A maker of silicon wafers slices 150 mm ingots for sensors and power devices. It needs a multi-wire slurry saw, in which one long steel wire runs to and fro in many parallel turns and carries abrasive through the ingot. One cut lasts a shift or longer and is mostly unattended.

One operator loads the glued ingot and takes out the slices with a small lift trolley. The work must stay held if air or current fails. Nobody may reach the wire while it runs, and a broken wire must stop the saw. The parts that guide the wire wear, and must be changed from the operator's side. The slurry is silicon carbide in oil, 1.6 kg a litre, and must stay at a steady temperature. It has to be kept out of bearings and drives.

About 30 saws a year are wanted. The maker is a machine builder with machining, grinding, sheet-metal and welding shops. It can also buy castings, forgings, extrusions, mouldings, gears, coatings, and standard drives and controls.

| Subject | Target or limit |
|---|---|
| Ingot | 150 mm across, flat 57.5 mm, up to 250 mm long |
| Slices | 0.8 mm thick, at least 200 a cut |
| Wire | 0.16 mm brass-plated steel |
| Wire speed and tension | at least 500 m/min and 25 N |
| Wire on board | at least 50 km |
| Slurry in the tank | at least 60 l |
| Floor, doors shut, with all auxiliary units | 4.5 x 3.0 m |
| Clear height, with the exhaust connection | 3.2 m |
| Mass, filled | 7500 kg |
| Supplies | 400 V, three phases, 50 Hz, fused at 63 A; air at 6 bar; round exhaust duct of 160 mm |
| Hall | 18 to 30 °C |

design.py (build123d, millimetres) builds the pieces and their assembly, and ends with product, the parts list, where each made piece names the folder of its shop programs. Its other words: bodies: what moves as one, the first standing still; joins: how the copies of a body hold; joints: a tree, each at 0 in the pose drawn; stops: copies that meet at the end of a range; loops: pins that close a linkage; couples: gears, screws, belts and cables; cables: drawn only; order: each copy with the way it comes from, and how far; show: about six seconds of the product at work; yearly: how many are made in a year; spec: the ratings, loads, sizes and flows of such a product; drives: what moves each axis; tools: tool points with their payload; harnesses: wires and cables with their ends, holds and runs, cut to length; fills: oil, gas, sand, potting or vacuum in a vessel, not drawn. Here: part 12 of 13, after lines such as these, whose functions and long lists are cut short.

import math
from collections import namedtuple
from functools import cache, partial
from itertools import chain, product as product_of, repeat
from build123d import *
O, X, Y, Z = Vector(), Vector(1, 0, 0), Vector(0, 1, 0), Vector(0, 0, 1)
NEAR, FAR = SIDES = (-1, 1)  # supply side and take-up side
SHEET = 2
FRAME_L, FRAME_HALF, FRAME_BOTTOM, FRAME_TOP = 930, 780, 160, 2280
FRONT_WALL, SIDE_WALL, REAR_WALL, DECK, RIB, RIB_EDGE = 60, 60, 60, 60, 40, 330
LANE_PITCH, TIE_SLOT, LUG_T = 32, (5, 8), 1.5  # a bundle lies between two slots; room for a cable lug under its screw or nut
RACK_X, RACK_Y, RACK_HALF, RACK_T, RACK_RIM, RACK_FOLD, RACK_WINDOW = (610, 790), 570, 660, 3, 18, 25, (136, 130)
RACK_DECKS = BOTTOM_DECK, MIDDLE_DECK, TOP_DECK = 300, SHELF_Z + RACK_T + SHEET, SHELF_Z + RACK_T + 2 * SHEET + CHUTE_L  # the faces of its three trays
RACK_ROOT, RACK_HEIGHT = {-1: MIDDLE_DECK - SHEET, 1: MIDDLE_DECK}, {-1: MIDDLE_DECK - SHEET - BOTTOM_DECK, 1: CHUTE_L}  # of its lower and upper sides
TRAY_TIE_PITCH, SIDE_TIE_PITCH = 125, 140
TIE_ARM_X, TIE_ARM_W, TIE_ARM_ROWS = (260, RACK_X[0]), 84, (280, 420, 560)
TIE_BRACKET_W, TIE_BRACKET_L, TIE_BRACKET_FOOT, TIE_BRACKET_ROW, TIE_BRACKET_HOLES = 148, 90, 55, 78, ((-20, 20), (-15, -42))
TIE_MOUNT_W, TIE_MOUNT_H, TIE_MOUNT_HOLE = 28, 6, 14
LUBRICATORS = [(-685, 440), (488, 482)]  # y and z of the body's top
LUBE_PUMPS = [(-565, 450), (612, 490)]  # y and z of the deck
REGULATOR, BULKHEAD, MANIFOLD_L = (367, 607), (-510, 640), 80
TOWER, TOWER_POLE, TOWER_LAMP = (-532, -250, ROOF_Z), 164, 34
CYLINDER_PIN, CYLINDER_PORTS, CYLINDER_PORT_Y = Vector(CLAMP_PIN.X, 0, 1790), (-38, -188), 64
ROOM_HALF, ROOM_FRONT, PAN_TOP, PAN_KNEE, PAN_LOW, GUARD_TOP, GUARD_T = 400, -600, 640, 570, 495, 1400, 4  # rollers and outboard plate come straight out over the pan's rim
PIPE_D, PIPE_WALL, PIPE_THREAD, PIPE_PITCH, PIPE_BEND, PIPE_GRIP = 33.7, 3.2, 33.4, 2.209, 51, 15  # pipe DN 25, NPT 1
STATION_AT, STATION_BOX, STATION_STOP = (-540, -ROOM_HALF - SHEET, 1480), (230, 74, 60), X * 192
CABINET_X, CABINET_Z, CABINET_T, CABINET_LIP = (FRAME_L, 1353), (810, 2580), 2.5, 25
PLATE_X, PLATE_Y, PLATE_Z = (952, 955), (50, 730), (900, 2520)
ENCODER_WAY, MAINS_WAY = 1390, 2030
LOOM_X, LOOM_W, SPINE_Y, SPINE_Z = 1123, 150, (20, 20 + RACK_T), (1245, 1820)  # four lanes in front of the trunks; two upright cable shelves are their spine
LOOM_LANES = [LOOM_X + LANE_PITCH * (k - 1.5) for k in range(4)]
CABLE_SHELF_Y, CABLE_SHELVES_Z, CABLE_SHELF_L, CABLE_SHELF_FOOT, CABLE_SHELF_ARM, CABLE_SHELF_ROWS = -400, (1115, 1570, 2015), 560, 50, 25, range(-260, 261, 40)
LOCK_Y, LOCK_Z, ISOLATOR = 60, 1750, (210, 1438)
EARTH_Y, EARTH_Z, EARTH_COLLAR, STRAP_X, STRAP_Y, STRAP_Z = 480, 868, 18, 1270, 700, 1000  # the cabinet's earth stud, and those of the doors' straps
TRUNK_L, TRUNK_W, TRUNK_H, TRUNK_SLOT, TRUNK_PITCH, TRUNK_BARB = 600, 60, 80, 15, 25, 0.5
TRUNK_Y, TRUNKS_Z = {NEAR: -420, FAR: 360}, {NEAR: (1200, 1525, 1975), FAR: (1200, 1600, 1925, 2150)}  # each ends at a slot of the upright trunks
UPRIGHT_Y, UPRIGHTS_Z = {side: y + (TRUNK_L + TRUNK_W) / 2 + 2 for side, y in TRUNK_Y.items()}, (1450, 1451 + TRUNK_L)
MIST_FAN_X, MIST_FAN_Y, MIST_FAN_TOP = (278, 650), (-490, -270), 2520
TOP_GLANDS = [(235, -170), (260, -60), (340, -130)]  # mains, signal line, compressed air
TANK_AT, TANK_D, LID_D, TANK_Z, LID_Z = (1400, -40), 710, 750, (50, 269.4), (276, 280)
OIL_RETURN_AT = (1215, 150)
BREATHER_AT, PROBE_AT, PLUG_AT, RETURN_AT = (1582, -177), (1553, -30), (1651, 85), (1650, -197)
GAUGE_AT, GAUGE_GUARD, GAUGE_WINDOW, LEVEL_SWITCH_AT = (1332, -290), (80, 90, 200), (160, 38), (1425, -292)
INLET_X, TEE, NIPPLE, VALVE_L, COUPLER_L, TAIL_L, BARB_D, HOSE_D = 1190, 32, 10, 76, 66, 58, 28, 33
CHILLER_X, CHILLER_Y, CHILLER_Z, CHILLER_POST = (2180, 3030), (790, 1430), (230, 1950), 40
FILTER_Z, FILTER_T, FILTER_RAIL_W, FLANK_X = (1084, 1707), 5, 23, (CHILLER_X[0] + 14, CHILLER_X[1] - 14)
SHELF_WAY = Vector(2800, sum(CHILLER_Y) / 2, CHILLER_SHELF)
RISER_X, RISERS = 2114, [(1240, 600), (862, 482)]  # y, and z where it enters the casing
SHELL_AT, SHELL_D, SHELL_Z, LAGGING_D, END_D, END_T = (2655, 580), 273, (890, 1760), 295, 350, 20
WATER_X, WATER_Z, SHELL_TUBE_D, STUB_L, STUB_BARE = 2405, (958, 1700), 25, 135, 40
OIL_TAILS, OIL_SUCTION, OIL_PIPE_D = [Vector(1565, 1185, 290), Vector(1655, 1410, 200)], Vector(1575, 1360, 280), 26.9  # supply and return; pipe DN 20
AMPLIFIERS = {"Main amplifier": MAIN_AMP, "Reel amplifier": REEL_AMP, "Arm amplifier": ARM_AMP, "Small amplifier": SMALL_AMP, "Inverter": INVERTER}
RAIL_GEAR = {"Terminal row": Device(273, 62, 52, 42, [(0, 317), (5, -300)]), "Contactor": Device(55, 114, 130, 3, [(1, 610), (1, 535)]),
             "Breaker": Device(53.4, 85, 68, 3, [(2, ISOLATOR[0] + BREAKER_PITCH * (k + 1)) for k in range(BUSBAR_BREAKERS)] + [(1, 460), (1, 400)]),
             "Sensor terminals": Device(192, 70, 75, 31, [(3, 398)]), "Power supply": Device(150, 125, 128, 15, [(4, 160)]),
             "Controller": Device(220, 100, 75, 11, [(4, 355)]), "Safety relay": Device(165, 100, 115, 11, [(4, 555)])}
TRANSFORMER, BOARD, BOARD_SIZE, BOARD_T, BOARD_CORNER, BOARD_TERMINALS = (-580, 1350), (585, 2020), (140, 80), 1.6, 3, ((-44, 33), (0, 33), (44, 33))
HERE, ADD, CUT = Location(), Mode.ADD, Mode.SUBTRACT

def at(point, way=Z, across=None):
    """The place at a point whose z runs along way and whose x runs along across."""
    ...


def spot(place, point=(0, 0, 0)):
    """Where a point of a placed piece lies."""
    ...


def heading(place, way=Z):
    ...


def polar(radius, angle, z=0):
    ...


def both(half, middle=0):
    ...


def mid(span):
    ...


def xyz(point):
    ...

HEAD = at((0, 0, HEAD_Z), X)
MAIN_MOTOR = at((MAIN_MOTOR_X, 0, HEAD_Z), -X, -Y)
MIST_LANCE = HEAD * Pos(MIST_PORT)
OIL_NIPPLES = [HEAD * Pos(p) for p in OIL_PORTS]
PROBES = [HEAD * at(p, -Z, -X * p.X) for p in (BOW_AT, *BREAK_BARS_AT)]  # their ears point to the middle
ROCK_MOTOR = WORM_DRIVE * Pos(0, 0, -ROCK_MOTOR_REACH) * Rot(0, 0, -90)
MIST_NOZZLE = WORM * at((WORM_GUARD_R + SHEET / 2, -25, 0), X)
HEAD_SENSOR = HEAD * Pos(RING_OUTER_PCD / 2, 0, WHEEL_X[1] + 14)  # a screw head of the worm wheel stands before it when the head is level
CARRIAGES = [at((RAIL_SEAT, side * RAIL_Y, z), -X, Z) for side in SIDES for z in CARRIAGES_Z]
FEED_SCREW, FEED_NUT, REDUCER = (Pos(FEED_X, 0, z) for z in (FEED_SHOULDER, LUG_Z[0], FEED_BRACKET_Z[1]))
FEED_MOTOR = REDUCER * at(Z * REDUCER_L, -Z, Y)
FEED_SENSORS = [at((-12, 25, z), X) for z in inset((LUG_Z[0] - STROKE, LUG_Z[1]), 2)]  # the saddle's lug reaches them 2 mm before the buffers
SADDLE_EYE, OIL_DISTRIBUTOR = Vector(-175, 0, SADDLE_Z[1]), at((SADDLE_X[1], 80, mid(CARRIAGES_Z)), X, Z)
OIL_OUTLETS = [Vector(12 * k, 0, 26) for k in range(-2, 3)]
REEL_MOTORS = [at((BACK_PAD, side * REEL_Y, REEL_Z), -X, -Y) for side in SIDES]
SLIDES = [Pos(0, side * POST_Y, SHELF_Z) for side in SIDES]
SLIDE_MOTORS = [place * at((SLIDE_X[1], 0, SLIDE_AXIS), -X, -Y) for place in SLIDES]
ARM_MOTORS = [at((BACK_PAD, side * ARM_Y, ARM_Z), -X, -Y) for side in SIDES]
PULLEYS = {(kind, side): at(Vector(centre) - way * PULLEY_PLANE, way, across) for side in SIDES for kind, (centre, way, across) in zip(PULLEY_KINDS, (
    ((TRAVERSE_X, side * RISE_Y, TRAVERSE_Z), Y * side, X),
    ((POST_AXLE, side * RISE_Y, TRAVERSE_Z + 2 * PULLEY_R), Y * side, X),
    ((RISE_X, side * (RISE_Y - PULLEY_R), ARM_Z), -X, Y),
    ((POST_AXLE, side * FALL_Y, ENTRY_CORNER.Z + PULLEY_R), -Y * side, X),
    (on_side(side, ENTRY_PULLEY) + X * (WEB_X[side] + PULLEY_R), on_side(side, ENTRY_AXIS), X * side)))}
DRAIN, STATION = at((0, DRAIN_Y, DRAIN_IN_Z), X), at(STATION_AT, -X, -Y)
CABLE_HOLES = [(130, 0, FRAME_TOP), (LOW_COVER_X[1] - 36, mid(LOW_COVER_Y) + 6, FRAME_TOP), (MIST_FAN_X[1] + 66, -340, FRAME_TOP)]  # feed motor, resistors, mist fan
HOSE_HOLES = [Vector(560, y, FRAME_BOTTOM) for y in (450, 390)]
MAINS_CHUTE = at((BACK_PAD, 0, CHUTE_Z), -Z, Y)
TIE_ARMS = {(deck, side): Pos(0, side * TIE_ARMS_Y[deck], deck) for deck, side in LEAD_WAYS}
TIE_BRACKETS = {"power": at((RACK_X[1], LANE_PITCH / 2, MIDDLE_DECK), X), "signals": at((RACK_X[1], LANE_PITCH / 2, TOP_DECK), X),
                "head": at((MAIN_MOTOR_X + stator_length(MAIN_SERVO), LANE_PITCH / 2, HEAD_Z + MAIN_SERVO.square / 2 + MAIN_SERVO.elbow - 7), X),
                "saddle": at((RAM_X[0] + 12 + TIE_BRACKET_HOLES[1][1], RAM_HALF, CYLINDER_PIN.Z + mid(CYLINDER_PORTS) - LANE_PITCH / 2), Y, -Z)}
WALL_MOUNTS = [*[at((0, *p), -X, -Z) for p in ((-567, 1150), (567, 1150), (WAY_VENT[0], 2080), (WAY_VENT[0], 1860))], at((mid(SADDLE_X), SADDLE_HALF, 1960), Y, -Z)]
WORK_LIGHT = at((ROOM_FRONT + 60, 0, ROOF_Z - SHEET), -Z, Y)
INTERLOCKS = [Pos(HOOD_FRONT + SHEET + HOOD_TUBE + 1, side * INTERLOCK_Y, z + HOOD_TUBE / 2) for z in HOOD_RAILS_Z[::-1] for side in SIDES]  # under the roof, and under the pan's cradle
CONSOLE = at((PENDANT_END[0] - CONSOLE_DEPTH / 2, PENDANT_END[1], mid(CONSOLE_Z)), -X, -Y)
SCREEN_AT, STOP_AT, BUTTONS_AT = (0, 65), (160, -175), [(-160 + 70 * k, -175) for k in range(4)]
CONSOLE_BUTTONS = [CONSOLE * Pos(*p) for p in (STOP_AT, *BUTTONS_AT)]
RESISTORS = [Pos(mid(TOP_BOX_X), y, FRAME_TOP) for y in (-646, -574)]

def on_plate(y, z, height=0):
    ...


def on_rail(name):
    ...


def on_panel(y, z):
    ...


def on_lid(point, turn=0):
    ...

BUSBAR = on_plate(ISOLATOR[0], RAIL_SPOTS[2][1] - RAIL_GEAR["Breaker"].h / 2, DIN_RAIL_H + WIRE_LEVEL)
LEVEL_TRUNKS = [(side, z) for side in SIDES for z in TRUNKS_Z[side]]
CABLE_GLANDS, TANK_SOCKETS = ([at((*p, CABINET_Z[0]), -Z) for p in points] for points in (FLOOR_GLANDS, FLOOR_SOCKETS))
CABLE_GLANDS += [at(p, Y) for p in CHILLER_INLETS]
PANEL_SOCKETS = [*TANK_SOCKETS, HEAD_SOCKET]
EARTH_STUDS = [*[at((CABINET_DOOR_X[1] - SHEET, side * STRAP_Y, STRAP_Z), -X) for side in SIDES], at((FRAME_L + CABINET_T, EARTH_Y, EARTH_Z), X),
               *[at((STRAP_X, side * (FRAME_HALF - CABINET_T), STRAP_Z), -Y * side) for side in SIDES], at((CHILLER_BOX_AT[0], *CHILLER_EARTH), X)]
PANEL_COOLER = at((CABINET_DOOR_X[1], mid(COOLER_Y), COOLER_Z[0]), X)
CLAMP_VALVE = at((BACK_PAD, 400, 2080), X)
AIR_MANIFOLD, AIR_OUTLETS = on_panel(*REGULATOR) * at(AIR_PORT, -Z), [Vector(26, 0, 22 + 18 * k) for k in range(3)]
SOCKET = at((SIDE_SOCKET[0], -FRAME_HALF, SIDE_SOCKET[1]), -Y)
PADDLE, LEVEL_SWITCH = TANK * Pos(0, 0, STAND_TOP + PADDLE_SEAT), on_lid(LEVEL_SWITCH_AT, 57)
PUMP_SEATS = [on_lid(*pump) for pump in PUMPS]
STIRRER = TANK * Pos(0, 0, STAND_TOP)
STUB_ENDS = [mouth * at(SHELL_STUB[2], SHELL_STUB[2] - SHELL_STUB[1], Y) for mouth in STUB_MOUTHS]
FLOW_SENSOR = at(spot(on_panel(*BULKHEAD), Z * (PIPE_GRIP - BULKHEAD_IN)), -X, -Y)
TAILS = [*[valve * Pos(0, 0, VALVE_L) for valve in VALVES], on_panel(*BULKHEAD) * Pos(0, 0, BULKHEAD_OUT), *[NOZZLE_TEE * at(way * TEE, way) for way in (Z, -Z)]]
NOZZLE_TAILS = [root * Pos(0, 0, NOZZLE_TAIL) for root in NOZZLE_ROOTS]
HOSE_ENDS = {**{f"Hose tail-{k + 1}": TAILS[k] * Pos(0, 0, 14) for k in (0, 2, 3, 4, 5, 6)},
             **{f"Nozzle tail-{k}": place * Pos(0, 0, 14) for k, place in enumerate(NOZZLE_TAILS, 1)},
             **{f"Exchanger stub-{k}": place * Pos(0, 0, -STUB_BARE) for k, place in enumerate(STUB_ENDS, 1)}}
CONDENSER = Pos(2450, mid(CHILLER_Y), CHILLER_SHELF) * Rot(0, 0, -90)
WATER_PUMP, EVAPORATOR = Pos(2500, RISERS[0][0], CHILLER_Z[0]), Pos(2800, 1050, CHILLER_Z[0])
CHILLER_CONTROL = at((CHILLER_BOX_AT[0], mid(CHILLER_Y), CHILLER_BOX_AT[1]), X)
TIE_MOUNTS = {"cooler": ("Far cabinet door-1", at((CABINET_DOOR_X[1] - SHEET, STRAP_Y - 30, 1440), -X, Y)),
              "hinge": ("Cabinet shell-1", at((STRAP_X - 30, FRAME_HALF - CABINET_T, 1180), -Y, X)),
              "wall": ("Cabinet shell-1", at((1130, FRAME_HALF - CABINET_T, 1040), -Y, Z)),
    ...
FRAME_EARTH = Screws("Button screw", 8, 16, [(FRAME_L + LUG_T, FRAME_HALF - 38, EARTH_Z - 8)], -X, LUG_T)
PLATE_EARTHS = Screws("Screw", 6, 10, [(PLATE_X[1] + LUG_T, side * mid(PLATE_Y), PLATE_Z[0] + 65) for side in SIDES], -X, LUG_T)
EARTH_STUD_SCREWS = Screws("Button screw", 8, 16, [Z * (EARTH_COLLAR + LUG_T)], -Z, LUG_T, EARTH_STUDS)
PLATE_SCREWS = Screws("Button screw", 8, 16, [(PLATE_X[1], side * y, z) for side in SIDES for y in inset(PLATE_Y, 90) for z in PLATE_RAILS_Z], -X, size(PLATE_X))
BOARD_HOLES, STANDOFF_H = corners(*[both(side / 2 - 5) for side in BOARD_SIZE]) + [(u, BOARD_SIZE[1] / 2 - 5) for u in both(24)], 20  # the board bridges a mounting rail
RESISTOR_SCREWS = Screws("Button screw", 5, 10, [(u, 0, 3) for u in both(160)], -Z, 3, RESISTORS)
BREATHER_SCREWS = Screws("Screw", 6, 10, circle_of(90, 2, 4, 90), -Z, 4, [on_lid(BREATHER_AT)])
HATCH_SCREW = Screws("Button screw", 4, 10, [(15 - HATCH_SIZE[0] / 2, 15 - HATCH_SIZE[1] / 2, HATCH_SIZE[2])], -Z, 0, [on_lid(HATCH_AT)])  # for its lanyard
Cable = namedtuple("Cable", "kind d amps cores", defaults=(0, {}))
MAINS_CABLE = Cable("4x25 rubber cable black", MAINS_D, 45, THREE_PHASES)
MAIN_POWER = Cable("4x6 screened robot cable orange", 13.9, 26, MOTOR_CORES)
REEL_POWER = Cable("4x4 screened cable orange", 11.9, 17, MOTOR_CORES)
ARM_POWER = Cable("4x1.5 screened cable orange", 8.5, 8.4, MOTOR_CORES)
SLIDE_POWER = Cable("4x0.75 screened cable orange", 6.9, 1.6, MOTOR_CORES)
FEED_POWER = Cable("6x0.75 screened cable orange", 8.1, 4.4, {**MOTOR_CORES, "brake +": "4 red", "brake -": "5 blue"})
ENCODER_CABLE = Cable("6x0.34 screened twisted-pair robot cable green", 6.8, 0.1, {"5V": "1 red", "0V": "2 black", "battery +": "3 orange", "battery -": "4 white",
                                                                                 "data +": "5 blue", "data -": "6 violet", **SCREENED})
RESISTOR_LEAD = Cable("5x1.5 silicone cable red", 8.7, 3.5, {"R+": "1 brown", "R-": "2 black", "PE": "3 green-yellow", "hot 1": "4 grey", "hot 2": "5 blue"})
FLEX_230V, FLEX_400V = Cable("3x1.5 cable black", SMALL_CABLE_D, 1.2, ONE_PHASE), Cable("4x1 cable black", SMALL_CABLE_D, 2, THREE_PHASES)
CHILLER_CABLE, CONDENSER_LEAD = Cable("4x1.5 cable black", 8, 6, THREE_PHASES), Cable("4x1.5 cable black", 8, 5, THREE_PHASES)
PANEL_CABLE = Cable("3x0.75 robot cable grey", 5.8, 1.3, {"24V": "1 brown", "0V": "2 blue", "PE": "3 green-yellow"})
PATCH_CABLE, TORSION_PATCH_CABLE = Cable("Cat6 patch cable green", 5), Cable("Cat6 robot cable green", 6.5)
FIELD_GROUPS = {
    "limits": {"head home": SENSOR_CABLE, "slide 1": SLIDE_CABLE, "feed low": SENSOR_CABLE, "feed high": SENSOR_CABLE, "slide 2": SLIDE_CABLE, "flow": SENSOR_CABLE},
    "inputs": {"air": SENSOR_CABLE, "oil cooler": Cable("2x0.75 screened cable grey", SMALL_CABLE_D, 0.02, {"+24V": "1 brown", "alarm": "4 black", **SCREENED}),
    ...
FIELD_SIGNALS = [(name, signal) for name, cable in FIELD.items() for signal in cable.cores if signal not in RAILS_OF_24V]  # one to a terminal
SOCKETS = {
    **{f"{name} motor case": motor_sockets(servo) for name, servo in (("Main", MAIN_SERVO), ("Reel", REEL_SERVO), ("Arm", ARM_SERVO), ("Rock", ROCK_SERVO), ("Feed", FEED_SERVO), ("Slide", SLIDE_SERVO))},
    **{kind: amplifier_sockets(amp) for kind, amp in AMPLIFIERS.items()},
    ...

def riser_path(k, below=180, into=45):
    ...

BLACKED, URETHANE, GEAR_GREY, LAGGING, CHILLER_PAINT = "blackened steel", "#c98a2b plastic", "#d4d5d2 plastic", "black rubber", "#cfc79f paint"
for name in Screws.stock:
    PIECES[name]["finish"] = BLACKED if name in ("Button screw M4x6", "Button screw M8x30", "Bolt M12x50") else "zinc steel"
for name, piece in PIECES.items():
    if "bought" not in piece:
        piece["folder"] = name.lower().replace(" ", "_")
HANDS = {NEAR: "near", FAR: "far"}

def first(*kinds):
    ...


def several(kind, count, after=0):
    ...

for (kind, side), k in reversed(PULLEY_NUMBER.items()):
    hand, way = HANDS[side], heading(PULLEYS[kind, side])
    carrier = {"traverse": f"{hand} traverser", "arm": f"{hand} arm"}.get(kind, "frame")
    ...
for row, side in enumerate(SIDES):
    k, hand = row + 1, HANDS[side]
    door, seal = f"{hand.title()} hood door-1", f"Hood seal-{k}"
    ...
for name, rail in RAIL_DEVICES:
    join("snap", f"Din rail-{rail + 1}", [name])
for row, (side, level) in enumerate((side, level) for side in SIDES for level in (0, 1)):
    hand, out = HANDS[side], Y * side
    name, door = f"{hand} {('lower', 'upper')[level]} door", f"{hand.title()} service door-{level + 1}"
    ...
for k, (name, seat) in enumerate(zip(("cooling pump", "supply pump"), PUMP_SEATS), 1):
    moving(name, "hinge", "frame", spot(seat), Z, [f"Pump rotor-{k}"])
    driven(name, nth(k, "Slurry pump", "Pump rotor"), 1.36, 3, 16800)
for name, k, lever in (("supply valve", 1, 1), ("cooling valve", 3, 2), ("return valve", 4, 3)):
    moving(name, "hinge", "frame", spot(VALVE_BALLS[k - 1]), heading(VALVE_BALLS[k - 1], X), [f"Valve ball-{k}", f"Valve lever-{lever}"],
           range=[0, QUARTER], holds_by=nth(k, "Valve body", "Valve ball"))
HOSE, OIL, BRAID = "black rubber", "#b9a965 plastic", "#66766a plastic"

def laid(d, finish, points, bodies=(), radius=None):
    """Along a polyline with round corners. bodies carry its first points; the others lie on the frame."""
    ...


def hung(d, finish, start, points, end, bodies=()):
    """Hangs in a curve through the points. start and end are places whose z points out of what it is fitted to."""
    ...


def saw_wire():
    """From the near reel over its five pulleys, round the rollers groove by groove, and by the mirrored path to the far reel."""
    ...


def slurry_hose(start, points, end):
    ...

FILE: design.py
def lagging_tie(place, d):
    return {"d": 3, "finish": "white cord", "through": [["frame", xyz(spot(place, polar(d / 2, a))), xyz(heading(place, polar(1, a + 90)))] for a in range(0, 361, 60)]}


PLATE_PORTS = [EVAPORATOR * at((-63, v, z), -X) for v in both(25) for z in (34, 284)]  # refrigerant in and out, water out and in
CABLES = [
    saw_wire(),
    # The oil that the mist fan catches runs back to the tank
    laid(28, "#3c463e plastic", [(600, MIST_FAN_Y[1], FRAME_TOP + 18), (600, 630, FRAME_TOP + 16), (790, 830, FRAME_TOP + 16), (FRAME_L + 45, 830, FRAME_TOP - 80), (FRAME_L + 45, 800, 1900),
                                 (FRAME_L + 45, 800, 400), (1225, 720, 345), (1235, 400, 335), (*OIL_RETURN_AT, 375), (*OIL_RETURN_AT, LID_Z[0] - 15)]),
    # Lubricating oil from the distributor to the four feed carriages and the ball nut
    *[laid(4, OIL, [*[spot(OIL_DISTRIBUTOR, OIL_OUTLETS[outlet] + Z * z) + Y * side * y for y, z in ((0, 0), (0, 14), (25, 14), (25, -17))],
                    *[spot(CARRIAGES[k], (end * x, 0, 36)) for x in (85, 48.5)]], repeat("feed"))
      for k, (outlet, end, side) in enumerate(((1, 1, NEAR), (2, -1, NEAR), (0, 1, FAR), (3, -1, FAR)))],
    laid(4, OIL, [*[spot(OIL_DISTRIBUTOR, OIL_OUTLETS[4] + Z * z) for z in (0, 30)], *[spot(FEED_NUT, (0, y, -6)) for y in (80, 40)]], repeat("feed")),
    # Cooling oil to the head and back; the hoses lie across the conduits
    *[laid(24, HOSE, [*[spot(nipple, Z * z) for z in (40, 330 - 130 * k)], HOSE_HOLES[k] + Z * 260, HOSE_HOLES[k] + Z * (30 * k - 125), (HOSE_HOLES[k].X, 950 - 60 * k, 35 + 30 * k),
                       (OIL_TAILS[k].X + 130, 950 - 60 * k, 35 + 30 * k), OIL_TAILS[k] + X * 130, OIL_TAILS[k]], ["head"] * 2, 100) for k, nipple in enumerate(OIL_NIPPLES)],
    # Slurry: supply pump to the nozzles, cooling pump through the heat exchanger and back
    slurry_hose("Hose tail-1", [(1550, -125, 525), (1450, -275, 530), (1288, -385, 548), (1170, -442, 595)], "Hose tail-5"),
    slurry_hose("Hose tail-6", [spot(TAILS[5], Z * 90), (720, -440, 980), (480, -350, 1200), spot(NOZZLE_TAILS[0], Z * 110)], "Nozzle tail-1"),
    slurry_hose("Hose tail-7", [spot(TAILS[6], Z * 70), (770, -400, 490), (700, -100, 560), (600, 250, 760), (470, 300, 1150), spot(NOZZLE_TAILS[1], Z * 110)], "Nozzle tail-2"),
    slurry_hose("Hose tail-3", [(2180, 200, 195), (2290, 400, 230), (2392, 520, 350), (2490, 562, 462)], "Exchanger stub-1"),
    hung(HOSE_D, BRAID, HOSE_ENDS["Hose tail-4"], [(2230, -60, 150), (2480, 70, 220), (2595, 145, 450), (2625, 150, 610)], at((2668, 150, 770), -Z)),
    hung(56, LAGGING, at((2668, 150, 770)), [(2640, 150, 1220), (2610, 150, 1730), (2630, 200, 2080), (2685, 370, 2210)], STUB_ENDS[1] * Pos(0, 0, -20)),
    hung(12, "clear", PANEL_COOLER * at((0, -20, 128), -Y), [(1498, 462, 1200), (1452, 462, 990), (1395, 490, 770)], at((1300, 540, 580), (0.5, -0.3, 1)), ["far cabinet door"] * 5),
    # Chiller: brazed water pipes from the sump by pump, evaporator and exchanger shell back to the sump; and the refrigerant lines
    hung(PIPE_D, "copper", at(riser_path(0)[-1], X), [(2310, 1200, 540), (2250, 1200, 400)], WATER_PUMP * at((-160, 0, 90), -X)),
    hung(PIPE_D, "copper", WATER_PUMP * at((-105, 0, 195)), [(2480, 1160, 550)], PLATE_PORTS[3]),
    hung(PIPE_D, "copper", PLATE_PORTS[2], [(2560, 1040, 400), (2430, 980, 820)], at((WATER_X, CHILLER_Y[0] + 45, WATER_Z[0]), Y)),
    laid(PIPE_D, "copper", [(WATER_X, CHILLER_Y[0] + 45, WATER_Z[1]), (WATER_X, SHELF_WAY.Y - 30, WATER_Z[1]), (SHELF_WAY.X + 30, SHELF_WAY.Y - 30, WATER_Z[1]),
                     SHELF_WAY + (30, -30, -400), (2450, *RISERS[1]), riser_path(1)[-1]]),
    *[laid(12, "copper", [spot(port), spot(port, Z * (120 - 60 * k)), SHELF_WAY + (-40, 30 * k - 15, -200), SHELF_WAY + (-40, 30 * k - 15, 330),
                          spot(CONDENSER, (*top[:2], 330)), spot(CONDENSER, top)]) for k, (port, top) in enumerate(zip(PLATE_PORTS, ((120, 120, 220), (-50, 110, 240))))],
    # The hatch cover's lanyard
    hung(1.5, "stainless steel", HATCH_SCREW.placed[0][0] * at((0, -4, 0.8), -Y), [spot(HATCH_SCREW.placed[0][0], p) for p in ((-5, -25, 2), (-20, -20, -25))],
         BREATHER_SCREWS.placed[0][0] * at((5, 0, 0.8), X), ["hatch"] * 2),
    # Ties round the lagging
    *[lagging_tie(place, d) for y, z in RISERS for place, d in ((Pos(RISER_X, y, CHILLER_Z[0] + 22), 50), (Pos(RISER_X, y, 374), 68), (at((FLANK_X[0] - 14, y, z), X), 50))],
    *[lagging_tie(place, 62) for z in WATER_Z for place in (at((WATER_X, CHILLER_Y[0] - 24, z), Y), at((SHELL_AT[0] - LAGGING_D / 2 - 14, SHELL_AT[1], z), X))],
]

# ---------------------------------------------------------------- Wiring and air hoses

PLACES = {
    "Main motor case": [MAIN_MOTOR], "Reel motor case": REEL_MOTORS, "Arm motor case": ARM_MOTORS, "Rock motor case": [ROCK_MOTOR], "Feed motor case": [FEED_MOTOR], "Slide motor case": SLIDE_MOTORS,
    **{kind: [on_plate(*p) for p in amp.spots] for kind, amp in AMPLIFIERS.items()}, **{kind: on_rail(kind) for kind in RAIL_GEAR},
    "Main breaker": [on_plate(*ISOLATOR)], "Busbar": [BUSBAR], "Transformer": [on_plate(*TRANSFORMER)], "Side socket": [SOCKET], "Panel socket": PANEL_SOCKETS, "Panel cooler": [PANEL_COOLER],
    "Position sensor": [*FEED_SENSORS, HEAD_SENSOR], "Slide body": SLIDES, "Tension sensor": [PULLEYS["sensor", side] for side in SIDES], "Flow sensor": [FLOW_SENSOR],
    "Bow sensor": PROBES[:1], "Break bar": PROBES[1:], "Interlock": INTERLOCKS, "Work light": [WORK_LIGHT],
    "Tower pole": [Pos(TOWER)], "Work station": [STATION], "Stop button": [CONSOLE_BUTTONS[0], STATION * Pos(STATION_STOP)], "Push button": CONSOLE_BUTTONS[1:],
    "Touch panel": [CONSOLE * Pos(*SCREEN_AT)], "Braking resistor": RESISTORS, "Mist fan": [HERE], "Lube pump": [on_panel(*p) for p in LUBE_PUMPS],
    "Regulator": [on_panel(*REGULATOR)], "Air manifold": [AIR_MANIFOLD], "Lubricator body": [on_panel(*p) for p in LUBRICATORS], "Clamp valve": [CLAMP_VALVE],
    "Clamp cylinder": [Pos(CYLINDER_PIN)], "Mist lance": [MIST_LANCE], "Mist nozzle": [MIST_NOZZLE], "Oil distributor": [OIL_DISTRIBUTOR], "Slewing outer ring": [HEAD],
    "Junction box": [HERE], "Slurry pump": PUMP_SEATS, "Stirrer motor": [STIRRER], "Slurry probe": [on_lid(PROBE_AT)], "Level switch": [LEVEL_SWITCH], "Level gauge": [on_lid(GAUGE_AT)],
    "Chiller control": [CHILLER_CONTROL], "Water pump": [WATER_PUMP], "Evaporator": [EVAPORATOR], "Condensing unit": [CONDENSER], "Oil cooler": [HERE]}
PLUGS = {"M8": (11, 30), "M12": (15, 40), "M17": (21, 52), "M23": (28, 64), "M40": (46, 90), "RJ45": (13.5, 22), "D-sub": (15, 34), "pluggable": (11, 10), "ferrule": (0, 5)}  # across, and out of the socket
SIGNAL_LANE, ENCODER_LANE, POWER_LANE, AIR_LANE = (mid(RACK_X) + LANE_PITCH * (k - 1.5) for k in range(4))
DRESSED, CONDUIT, WIDE_CONDUIT = {"dressed": True}, {"cover": "conduit 16"}, {"cover": "conduit 20"}
SPARE_COIL = [Vector(1140, 765, 0) + polar(200 - 3 * k, 235 + 45 * k, 11) for k in range(24)]
TRUNK_X = PLATE_X[1] + TRUNK_H / 2
HARNESSES = []

# An end or a hold. The free length starts at point and runs along way; a tied bundle stands off its face along normal.
Stop = namedtuple("Stop", "name entry point way normal", defaults=(O,))


class Harness:
    """Cables and wires that are laid together. Where their ways pass the same stops, they share the run between them."""

    def __init__(self, name, after):
        self.name, self.after = name, after
        self.ends, self.holds, self.runs, self.through, self.wires, self.cables = {}, {}, {}, {}, [], []
        HARNESSES.append(self)

    def lay(self, tag, cable, *way):
        """The way lists an end, the holds and the other end, and between them the points and the kind of each run."""
        marks = [k for k, item in enumerate(way) if isinstance(item, Stop)]
        start, *holds, end = (way[k] for k in marks)
        for name, entry, *_ in (start, end):
            self.ends[name] = {**entry, "pins": dict(zip(cable.cores, entry["pins"]))} if "pins" in entry else entry
        for hold in holds:
            self.holds[hold.name] = hold
            self.through.setdefault(hold.name, []).append(cable.d)
        for a, b in zip(marks, marks[1:]):
            self.runs.setdefault(frozenset((way[a].name, way[b].name)), (way[a:b + 1], []))[1].append(cable.d)
        cores = [[signal if signal in ("PE", "screen") else f"{tag} {signal}".split(",")[0].strip(), self.pin(start, cable, signal), self.pin(end, cable, signal), core.split()[-1], cable.amps * (signal not in ("PE", "screen"))]
                 for signal, core in cable.cores.items()]
        if cable.d:
            self.cables.append({"kind": cable.kind, "d": cable.d, "from": start.name, "to": end.name, **({"cores": cores} if cores else {})})
        else:
            self.wires += [[net, f"{start.name}.{a}", f"{end.name}.{b}", f"{cable.kind} {colour}", amps] for net, a, b, colour, amps in cores]

    @staticmethod
    def pin(stop, cable, signal):
        """Round plugs have the cable's pins, terminals are named after what they carry, and the others count the cores. On the board a screen shares the last terminal."""
        family, signals = stop.entry.get("by", "board").split()[0], list(cable.cores)
        if family.startswith("M"):
            return cable.cores[signal].split()[0]
        if family in ("pluggable", "D-sub", "ring", "board"):
            return str(signals.index(signal) + (signal != "GND, screen"))
        return signal

    def place(self, stop):
        ds = self.through.get(stop.name, [0])
        return stop.point + stop.normal * (ds[0] / 2 if len(ds) == 1 else 0.45 * math.hypot(*ds))

    def length(self, start, points, end):
        """Of the arcs through the points, to cut a run by."""
        points = [self.place(start), *points, self.place(end)]
        chords = [b - a for a, b in zip(points, points[1:])]
        leaving, arriving = (stop.way * (sign if stop.name in self.ends else math.copysign(1, stop.way.dot(chord))) for stop, sign, chord in ((start, 1, chords[0]), (end, -1, chords[-1])))
        ways = [leaving, *[u / u.length**2 + v / v.length**2 for u, v in zip(chords, chords[1:])], arriving]
        angles = [math.radians(math.hypot(chord.get_angle(u), chord.get_angle(v))) / math.sqrt(2) + 1e-6 for chord, u, v in zip(chords, ways, ways[1:])]
        return round(sum(chord.length * (angle / math.sin(angle))**1.15 for chord, angle in zip(chords, angles)))

    def run(self, way, ds):
        start, *between, end = way
        kind = {key: value for item in between if isinstance(item, dict) for key, value in item.items()}
        points = [Vector(item) for item in between if not isinstance(item, dict)]
        length = 0 if kind.keys() & {"in", "dressed"} else self.length(start, points, end)
        return {"via": [start.name, length, *map(xyz, points), end.name], **({"cover": "ties"} if len(ds) > 1 else {}), **kind}

    def entry(self):
        return {"name": self.name, "after": self.after, "ends": self.ends,
                "holds": {name: {**hold.entry, "at": xyz(self.place(hold)), "along": xyz(hold.way)} for name, hold in self.holds.items()},
                "runs": [self.run(*run) for run in self.runs.values()], "wires": self.wires, "cables": self.cables}


def wires(mm2, amps, colour, *signals):
    """Single wires, coloured to IEC 60204-1."""
    return Cable(f"{mm2} mm2 flex", 0, amps, {signal: "green-yellow" if signal == "PE" else colour for signal in signals})


def earth(mm2):
    return wires(mm2, 0, None, "PE")


# Ends

def end_at(copy, name="plug", angled=None, count=None, **more):
    """In a socket of a bought unit. angled: the way in which the cable leaves an angled plug; count: so many of a row of terminals."""
    kind, k = copy.rsplit("-", 1)
    place, (by, points, out, row, _) = PLACES[kind][int(k) - 1], SOCKETS[kind][name]
    points, out = [spot(place, p) for p in points[:count]], heading(place, out)
    mouth, (across, reach) = Vector(*[mid((min(values), max(values))) for values in zip(*points)]), PLUGS.get(by.split()[0], (0, 0))
    entry = {"on": copy, "by": by, "at": xyz(mouth), "out": xyz(out), "row": xyz(heading(place, row)), **more}
    if len(points) > 1:
        entry["pins"] = [xyz(p) for p in points]
    if angled is None:
        return Stop(f"{copy} {name}", entry, mouth + out * reach, out)
    return Stop(f"{copy} {name}", {**entry, "exit": xyz(angled)}, mouth + out * 0.6 * reach + angled * across / 2, angled)


def lug(copy, place, way):
    """A ring lug on the bright face of an earth stud, or under an earth screw."""
    d, face = (EARTH_STUD_SCREWS.d, EARTH_COLLAR) if copy.startswith("Earth stud") else (FRAME_EARTH.d if copy == "Frame-1" else PLATE_EARTHS.d, -LUG_T)
    return Stop(f"{copy} lug", {"on": copy, "by": f"ring M{d}", "at": xyz(spot(place, Z * face)), "out": xyz(way), "row": xyz(heading(place))}, spot(place, Z * (face + 3)) + way * 11, way)


def board_end(ref, terminal):
    return Stop(f"Wire board-1 {ref}", {"board": "Wire board-1", "ref": ref}, spot(on_plate(*BOARD, STANDOFF_H), (*terminal, BOARD_T + 3)) + Z * 9, Z)


def open_end(name, point, way):
    return Stop(name, {"by": "open", "at": xyz(point), "out": xyz(way.normalized())}, Vector(point), way.normalized())


# Holds

def tie(copy, point, along, normal):
    return Stop(f"{copy} at {' '.join(str(round(value)) for value in point)}", {"tie": copy}, Vector(point), along, normal)


def gland(copy, point, along):
    return tie(copy, point, along, O)._replace(entry={"by": copy})


def breakout(name, point, along):
    return Stop(name, {}, Vector(point), along.normalized())


def closed_after(step, hold):
    return hold._replace(entry={**hold.entry, "after": step})


def rows(first_row, last_row=None):
    step = -1 if last_row is not None and last_row < first_row else 1
    return range(first_row, (first_row if last_row is None else last_row) + step, step)


def on_tray(deck, lane, *span):
    """From one row of slots to another; rows count both ways from the middle."""
    return [tie(f"Cable tray-{RACK_DECKS.index(deck) + 1}", (lane, TRAY_TIE_PITCH * row, deck), Y, Z) for row in rows(*span)]


def on_rack(side, lane, *span):
    """Rows count up and down from the middle tray."""
    return [tie(f"{'Cable' if row > 0 else 'Long cable'} chute-{SIDES.index(side) + 1}", (lane, side * RACK_Y, RACK_ROOT[row // abs(row)] + SIDE_TIE_PITCH * row), Z, -Y * side) for row in rows(*span) if row]


def on_arm(deck, side, lane):
    """From the front wall toward the tray; lane is -1 toward the middle of the machine, and 1 toward its side."""
    return [tie(f"Tie arm-{list(TIE_ARMS).index((deck, side)) + 1}", spot(TIE_ARMS[deck, side], (x, side * lane * LANE_PITCH / 2)), X, Z) for x in TIE_ARM_ROWS]


def on_bracket(name, lane=0):
    place = TIE_BRACKETS[name]
    return tie(f"Tie bracket-{list(TIE_BRACKETS).index(name) + 1}", spot(place, (LANE_PITCH * (lane - 0.5), 0, TIE_BRACKET_ROW)), heading(place), heading(place, Y))


def on_chute(lane, *span):
    return [tie("Cable chute-3", spot(MAINS_CHUTE, (LANE_PITCH * lane, SIDE_TIE_PITCH * row)), X, Z) for row in rows(*span)]


def on_spine(side, lane, *heights):
    """At the slots nearest to those heights."""
    slots = [(f"Cable shelf-{k}", z + row) for k, z in enumerate(SPINE_Z, len(CABLE_SHELVES_Z) + 1) for row in CABLE_SHELF_ROWS]
    nearest = [min(slots, key=lambda slot: abs(slot[1] - z)) for z in heights]
    return [tie(copy, (LOOM_LANES[lane], SPINE_Y[side == FAR], z), Z, Y * side) for copy, z in nearest]


def on_shelf(lane, end):
    """The ties on the shelf under an amplifier, up to the last from which a cable can bend up to that end."""
    k, z = max((k, z) for k, z in enumerate(CABLE_SHELVES_Z, 1) if z < end.point.Z)
    nearest, *others = [CABLE_SHELF_Y + row for row in CABLE_SHELF_ROWS[::-2]]
    return [tie(f"Cable shelf-{k}", (LOOM_LANES[lane], y, z), Y, Z) for y in (nearest, *[y for y in others if y >= end.point.Y + 85])]


def on_partition(side, point, way=X, outside=False):
    return tie(f"{HANDS[side].title()} partition-1", (point[0], side * (ROOM_HALF + SHEET * outside), point[1]), way, Y * side * (1 if outside else -1))


def on_mount(name):
    """Those on the front wall go by their number."""
    places = {**{name: place for name, (_, place) in TIE_MOUNTS.items()}, **dict(enumerate(WALL_MOUNTS, 1))}
    return tie(f"Tie mount-{list(places).index(name) + 1}", spot(places[name], Z * TIE_MOUNT_H), heading(places[name], X), heading(places[name]))


def in_gland(kind, k):
    place = {"Cable gland": CABLE_GLANDS, "Top gland": [Pos(*p, FRAME_TOP) for p in TOP_GLANDS]}[kind][k - 1]
    return gland(f"{kind}-{k}", spot(place, Z * 8), heading(place))


# Ways

def through_wall(hole):
    return [(x, *hole) for x in (-12, FRONT_WALL + 10)]


def through_window(deck, side, lane):
    """From a side of the rack up onto a tray."""
    return (lane, side * (RACK_Y - 85), deck + 8)


def to_trunk(stop):
    """From a terminal straight through the nearest slot to the middle of the trunk that it faces."""
    (x, y, z), way, side = stop.point + stop.way * 12, round(stop.way.Z), NEAR if stop.point.Y < 0 else FAR
    level = min((level for level in TRUNKS_Z[side] if (level - z) * way > 0), key=lambda level: abs(level - z))
    slot = Vector(min(x, PLATE_X[1] + TRUNK_H - 16), TRUNK_Y[side] + TRUNK_PITCH * round((y - TRUNK_Y[side]) / TRUNK_PITCH), level - way * TRUNK_W / 2)
    return [Vector(x, y, z), slot + (slot - (x, y, z)) * (level - slot.Z) / (slot.Z - z)]


def ducted(start, entering, end):
    """From a stop by some points into a trunk, and on through the trunks to a terminal. The near uprights also lead from plate to plate."""
    bend, b = to_trunk(end)
    a = Vector(entering[-1])
    y = UPRIGHT_Y[FAR if min(a.Y, b.Y) > 0 else NEAR]
    inside = [a, *[Vector(p.X, y, p.Z) for p in (a, b) if abs(a.Z - b.Z) > 1], b] if abs(a.Y - b.Y) + abs(a.Z - b.Z) > TRUNK_PITCH / 2 else [(a + b) / 2]
    points = [*map(Vector, entering[:-1]), *inside, bend]
    share, whole = (sum((q - p).length for p, q in zip(path, path[1:])) for path in (inside, [start.point, *points, end.point]))
    trunk = {"in": f"Trunk-{LEVEL_TRUNKS.index((NEAR if b.Y < 0 else FAR, round(b.Z))) + 1}"}
    return [start, trunk if share + TRUNK_W > 0.52 * whole else DRESSED, *points, end]


def by_trunks(start, end):
    return ducted(start, to_trunk(start), end)


def hoop(start, end, height, *kind):
    """Between neighbours that point the same way."""
    top = max((start, end), key=lambda stop: stop.point.dot(start.way)).point + start.way * height
    over = [Vector(stop.point.X, stop.point.Y, top.Z) for stop in (start, end)]
    return [start, *kind, *(over if kind else [sum(over, O) / 2]), end]


def over_the_top(side, end, lane=SIGNAL_LANE):
    """From the top tray through the signal way to a terminal of the control plate."""
    bracket = on_bracket("signals", side * (lane != SIGNAL_LANE))
    return [*on_tray(TOP_DECK, lane, side), *ducted(bracket, [(TRUNK_X, bracket.point.Y, TRUNKS_Z[FAR][-1])], end)]


def up_the_rack(side, row, end, lane=SIGNAL_LANE):
    return [*on_rack(side, lane, row, 5), through_window(TOP_DECK, side, lane), *on_tray(TOP_DECK, lane, 3 * side, 2 * side), *over_the_top(side, end, lane)]


def from_ceiling(k, name, bows, lean, *cover):
    """Down from the works' cable ladder to one of the roof glands."""
    *points, top = [(x, TOP_GLANDS[k - 1][1], z) for x, z in bows]
    return [open_end(name, top, Vector(lean, 0, -1)), *cover, *points[::-1], in_gland("Top gland", k)]


# Supplies, their breakers and the wire behind each
#   400 V, 3 phases, 63 A, 25 mm2: roof gland, mains terminals, main breaker Q0 with the door isolator, busbar under Q1 to Q7
#   Q1, 40 A, 10 mm2: contactors K1 and K2 in series, then the amplifiers of the reels (17 A each) and the wire drive (26 A). They share their DC link, so the two resistors brake all three.
#   Q8, 16 A, 2.5 mm2, behind K2: the amplifiers for rocking and tension arms, 8.4 A each
#   Q2, 6 A, 1.5 mm2: transformer. Q9, 10 A, 1.5 mm2: its 230 V for the feed and traverser amplifiers, stirrer, oil pumps and panel cooler
#   Q3, 6 A, 1.5 mm2: the inverters of the two slurry pumps, 2.3 A each
#   Q4, 4 A, 1 mm2: oil cooler. Q5, 10 A, 1.5 mm2: chiller. Q6, 1 A, 1 mm2: mist fan
#   Q7, 4 A, 1.5 mm2: 24 V 20 A supply, fused for sensors 2 A, controller with wire board, lamps and valve 2 A, safety relay with locks 2 A, drives with feed brake 6 A, touch panel 2 A
# Both stop buttons and all four guard locks go to the safety relay, which also frees the locks at standstill. Once the wire has been braked, it drops the contactors
# and takes the torque off every amplifier and inverter. The stirrer runs on, or the grit would settle. The four push buttons are read by the touch panel.
# One of them lets the wire creep while it is held; the relay gives the drives torque only with all four guard locks shut.
PLATES_IN, PHASES, CODED = PLATE_SCREWS.names()[-1], ("L1", "L2", "L3"), {"keyed": "coding pins"}
MARKED = {"keyed": "numbered sleeves, and tails that reach their own socket only"}
(X1, PLC, RELAY, SUPPLY), (X2, EARTH_BAR) = first("Sensor terminals", "Controller", "Safety relay", "Power supply"), several("Terminal row", 2)
LARGE_DRIVES, ARM_DRIVES, SMALL_DRIVES, PUMP_DRIVES = ["Reel amplifier-2", "Reel amplifier-1", "Main amplifier-1"], *[several(kind, len(AMPLIFIERS[kind].spots))[::-1] for kind in list(AMPLIFIERS)[2:]]


def link(harness, tag, cable, start, end):
    """Between two sockets on the mounting plates, each given as its copy and name."""
    start, end = (end_at(*stop, count=len(cable.cores) or None, **CODED if SOCKETS[stop[0].rsplit("-", 1)[0]][stop[1]].by.startswith("pluggable") else {}) for stop in (start, end))
    neighbours = start.name.endswith("out") and start.point.Y < 0 and abs(start.point.Z - end.point.Z) < 50
    harness.lay(tag, cable, *(by_trunks(start, end) if not neighbours else hoop(start, end, 45, *[DRESSED] * (not cable.d))))


def daisy_chain(harness, tag, cable, source, use, drives):
    for start, drive in zip([source, *[(drive, f"{use} out") for drive in drives]], drives):
        link(harness, tag, cable, start, (drive, f"{use} in"))


def wire_cabinet_power():
    power = Harness("Cabinet power", PLATES_IN)
    for k, phase in enumerate(PHASES, 1):
        link(power, "mains", wires(25, MAINS_CABLE.amps, "orange", phase), (X2, f"large {k}"), ("Main breaker-1", phase))
        link(power, "Q0", wires(25, MAINS_CABLE.amps, "black", phase), ("Main breaker-1", f"T{k}"), ("Busbar-1", phase))
    heavy, light, single = wires(10, 30, "black", *PHASES), wires(1.5, 4, "black", *PHASES), wires(1.5, 8.7, "red", "L", "N")
    link(power, "Q1", heavy, ("Breaker-1", "top"), ("Contactor-1", "top"))
    link(power, "K1", heavy, ("Contactor-1", "bottom"), ("Contactor-2", "bottom"))
    daisy_chain(power, "K2", heavy, ("Contactor-2", "top"), "supply", LARGE_DRIVES)
    daisy_chain(power, "link", wires(10, 20, "black", "DC+", "DC-"), (LARGE_DRIVES[0], "link out"), "link", LARGE_DRIVES[1:])
    link(power, "K2", heavy._replace(amps=10), ("Contactor-2", "tap"), ("Breaker-8", "top"))
    daisy_chain(power, "Q8", wires(2.5, 10, "black", *PHASES), ("Breaker-8", "bottom"), "supply", ARM_DRIVES)
    link(power, "Q2", wires(1.5, 5, "black", *PHASES[:2]), ("Breaker-2", "top"), ("Transformer-1", "primary"))
    link(power, "230 V", single, ("Transformer-1", "secondary"), ("Breaker-9", "top"))
    link(power, "Q9", single, ("Breaker-9", "bottom"), (X2, "Q9"))
    daisy_chain(power, "Q9", single._replace(amps=6), (X2, "drives"), "supply", SMALL_DRIVES)
    daisy_chain(power, "Q3", light, ("Breaker-3", "top"), "supply", PUMP_DRIVES)
    for k, cable in ((4, light), (5, light._replace(amps=CHILLER_CABLE.amps)), (6, light._replace(amps=0.5))):
        link(power, f"Q{k}", cable, (f"Breaker-{k}", "top"), (X2, f"Q{k}"))
    link(power, "Q7", light._replace(amps=1), ("Breaker-7", "top"), ("Power supply-1", "mains"))

def wire_earth():
    bonds = Harness("Protective earth", PLATES_IN)
    for k, (mm2, end) in enumerate(((16, (EARTH_BAR, "large 7")), (2.5, (SUPPLY, "PE")), (4, (SUPPLY, "0V"))), 5):
        link(bonds, "", earth(mm2), (X2, f"large {k}"), end)
    for k, drive in enumerate(LARGE_DRIVES, 1):
        link(bonds, "", earth(10), (EARTH_BAR, f"large {k}"), (drive, "PE"))
    for k, end in enumerate([("Transformer-1", "PE"), ("Transformer-1", "N"), *[(drive, "PE") for drive in (*ARM_DRIVES, *SMALL_DRIVES, *PUMP_DRIVES)]], 1):
        link(bonds, "", earth(2.5), (EARTH_BAR, f"small {k}"), end)
    for name, end in (("cabinet", lug("Earth stud-3", EARTH_STUDS[2], -Y)), ("plate", lug("Control plate-1", PLATE_EARTHS.own[1], -Y))):
        start = end_at(X2, name)
        bonds.lay("", earth(16), start, DRESSED, (start.point.X, start.point.Y, end.point.Z), end.point + (4, -20, 0), end)
    start, hold, end = end_at(X2, "frame"), on_mount("earth"), lug("Frame-1", FRAME_EARTH.own[0], -Y)
    bonds.lay("", earth(16), start, DRESSED, (start.point.X, start.point.Y, hold.point.Z + 4), hold, DRESSED, hold.point + (0, 60, 4), end.point + (20, -110, 0), end.point + (4, -20, 0), end)
    start, end = end_at(EARTH_BAR, "plate"), lug("Drive plate-1", PLATE_EARTHS.own[0], Y)
    bonds.lay("", earth(16), start, DRESSED, (start.point.X, start.point.Y, end.point.Z), end.point + (4, 20, 0), end)
    for k, side in enumerate(SIDES):
        Harness(f"{HANDS[side].title()} door strap", f"@{HANDS[side]} cabinet leaf").lay(
            "", earth(6), lug(f"Earth stud-{k + 4}", EARTH_STUDS[k + 3], -Z), (STRAP_X + 15, side * (STRAP_Y - 10), STRAP_Z - 140), lug(f"Earth stud-{k + 1}", EARTH_STUDS[k], -Z))


def wire_cabinet_control():
    control, drives = Harness("Cabinet control", PLATES_IN), PUMP_DRIVES + SMALL_DRIVES + ARM_DRIVES + LARGE_DRIVES
    link(control, "sensors", wires(0.75, 1, "blue", "+24V", "0V"), (SUPPLY, "sensors"), (X1, "supply"))
    link(control, "touch panel", wires(0.75, PANEL_CABLE.amps, "blue", *PANEL_CABLE.cores), (SUPPLY, "panel"), (X1, "panel supply"))
    link(control, "controller", wires(0.75, 1.5, "blue", "+24V", "0V"), (SUPPLY, "controller"), (PLC, "supply"))
    link(control, "", wires(1.5, 5, "blue", "safety +24V", "safety 0V", "drives +24V", "drives 0V"), (SUPPLY, "safety"), (RELAY, "supply"))
    link(control, "safety", wires(0.5, 0.02, "blue", "tripped", "shut", "reset", "unlock"), (RELAY, "controller"), (PLC, "safety"))
    for k in (1, 2):
        link(control, f"K{k}", wires(0.75, 0.3, "blue", "A1", "A2", "21", "22"), (RELAY, f"K{k}"), (f"Contactor-{k}", "coil"))
    daisy_chain(control, "drives", wires(1, 5, "blue", "+24V", "0V", "STO1", "STO2"), (RELAY, "drives"), "control", drives)
    for plug, cables in FIELD_GROUPS.items():
        link(control, "", wires(0.5, 0.35, "blue", *[f"{name} {signal}" for name, signal in FIELD_SIGNALS if name in cables]), (X1, plug), (PLC, plug))
    control.lay("", wires(0.5, 0.2, "blue", "IN", "GND", "OUT2", "OUT1", "GND, outputs", "WIRE_OK"), *by_trunks(board_end("J1", BOARD_TERMINALS[1]), end_at(PLC, "tension", **CODED)))
    bus = Harness("Drive bus", PLATES_IN)
    daisy_chain(bus, "", PATCH_CABLE, (PLC, "bus"), "bus", drives)
    service = end_at("Side socket-1", "back", -X)
    bus.lay("", PATCH_CABLE, *ducted(service, [(TRUNK_X, service.point.Y, TRUNKS_Z[NEAR][1])], end_at(PLC, "service")))


def wire_mains():
    def down_the_spine(lane, end):
        ties = on_spine(FAR, lane, *range(1800, 900, -160))
        return [*ties, Vector(*xyz((ties[-1].point + end.point) / 2)[:2], CABINET_Z[0] + 50), end]

    Harness("Mains", "Top gland-1").lay("mains", MAINS_CABLE, *from_ceiling(1, "Works supply", [(232, 2540), (175, 2700), (138, 2835), (175, 2965)], -0.6), (300, -110, 2040),
                                        *on_chute(0.5, 3, 5), (FRAME_L, 16, MAINS_WAY - 12), (1060, 30, 1960), *down_the_spine(1, end_at(X2, "mains")))
    hole = Vector(CABLE_HOLES[2])
    Harness("Mist fan", "Mist fan-1").lay("Q6", FLEX_400V._replace(amps=0.5), end_at("Mist fan-1", "lead"), hole + Z * 8, hole - Z * DECK, *on_tray(TOP_DECK, POWER_LANE, -2),
                                          (RACK_X[1] + 10, -170, TOP_DECK + 4), (850, -30, MAINS_WAY + 30), (FRAME_L, 10, MAINS_WAY + 20), (1080, 28, 1990), *down_the_spine(2, end_at(X2, "mist fan")))


def wire_motors():
    """Encoder cables lie apart from power cables. Wire drive, reels and small motors each have a lane of their own, in which they stay cool."""
    motors = [("Main", 1, FAR, "Main amplifier-1", MAIN_POWER), ("Rock", 1, FAR, "Arm amplifier-3", ARM_POWER),
              *[(name, k, side, f"{amp} amplifier-{k}", cable) for k, side in enumerate(SIDES, 1) for name, amp, cable in (("Reel", "Reel", REEL_POWER), ("Arm", "Arm", ARM_POWER), ("Slide", "Small", SLIDE_POWER))]]
    encoders, small, large = (Harness(name, PLATES_IN) for name in ("Encoders", "Small motors", "Wire drive and reels"))
    for (name, k, side, amp, power), use in product_of(motors, ("encoder", "power")):
        lane, side_lane, cable = (0, ENCODER_LANE, ENCODER_CABLE) if use == "encoder" else ({"Main": 3, "Reel": 2}.get(name, 1), POWER_LANE, power)
        x, end = SIGNAL_LANE + LANE_PITCH * lane, end_at(amp, use, **{} if lane else MARKED)
        rising = [*on_rack(side, side_lane, -1), through_window(MIDDLE_DECK, side, (side_lane + 3 * x) / 4)]
        to_tray = {"Main": [on_bracket("head", -1 if lane else 1), *head_loop(side_lane), *rising], "Reel": [(RACK_X[0] - 30, side * (RACK_Y - 40), 970), *rising],
                   "Arm": on_rack(side, side_lane, 3, 1), "Slide": [(RACK_X[0] - 25, side * (RACK_Y - 20), 1370)], "Rock": []}[name]
        gather = [on_bracket("power", lane - 2), *[(TRUNK_X + 20, 6, MIDDLE_DECK - 5)] * (name == "Main")] if lane else [breakout("Encoder way", (FRAME_L - 50, 0, ENCODER_WAY), X)]
        climb = (1465, 1600, 1760, 1880) if end.point.Z > CABLE_SHELVES_Z[-1] else (1465,)
        (encoders, small, large, large)[lane].lay(f"{name.lower()} {k} {use}", cable, end_at(f"{name} motor case-{k}", use, X if name == "Slide" else None), *to_tray,
                                                  *on_tray(MIDDLE_DECK, x, side * (3 - (name == "Rock")), side), *gather, *on_spine(NEAR, lane, *climb), *on_shelf(lane, end), end)
    feed, hole = Harness("Feed motor", PLATES_IN), Vector(CABLE_HOLES[0])
    for use, cable in (("power", FEED_POWER), ("encoder", ENCODER_CABLE)):
        end = end_at("Small amplifier-3", use)
        feed.lay(f"feed {use}", cable, end_at("Feed motor case-1", use), breakout("Deck", hole + Z * 25, Z), hole - Z * (DECK + 40), *on_chute(-0.5, 1, 5), (FRAME_L, -16, MAINS_WAY - 14),
                 (1050, -5, 2000), *on_spine(NEAR, 1, 1880, 1800, 1680), *on_shelf(2, end), end)
    brakes, hole = Harness("Braking resistors", RESISTOR_SCREWS.names()[-1]), Vector(CABLE_HOLES[1])
    for k in (1, 2):
        start = end_at(f"Braking resistor-{k}", "lead")
        brakes.lay(f"resistor {k}", RESISTOR_LEAD, start, start.point + X * 45, breakout("Deck", hole - Z * 5, Z), hole - Z * DECK, *on_tray(TOP_DECK, AIR_LANE, -3),
                   (RACK_X[1] + 15, -270, TOP_DECK + 4), (860, -70, MAINS_WAY + 25), (FRAME_L, -16, MAINS_WAY + 14), (1070, -30, 2040),
                   *on_shelf(1, end_at("Main amplifier-1", "resistor 2")), end_at("Main amplifier-1", f"resistor {k}"))


def head_loop(lane):
    """Hangs between the rocking head and the far side of the rack."""
    wider = lane - SIGNAL_LANE
    return [(lane + 45, 150 - wider, 1040 - wider / 2), (lane + 15, 400, 930 - wider / 2)]
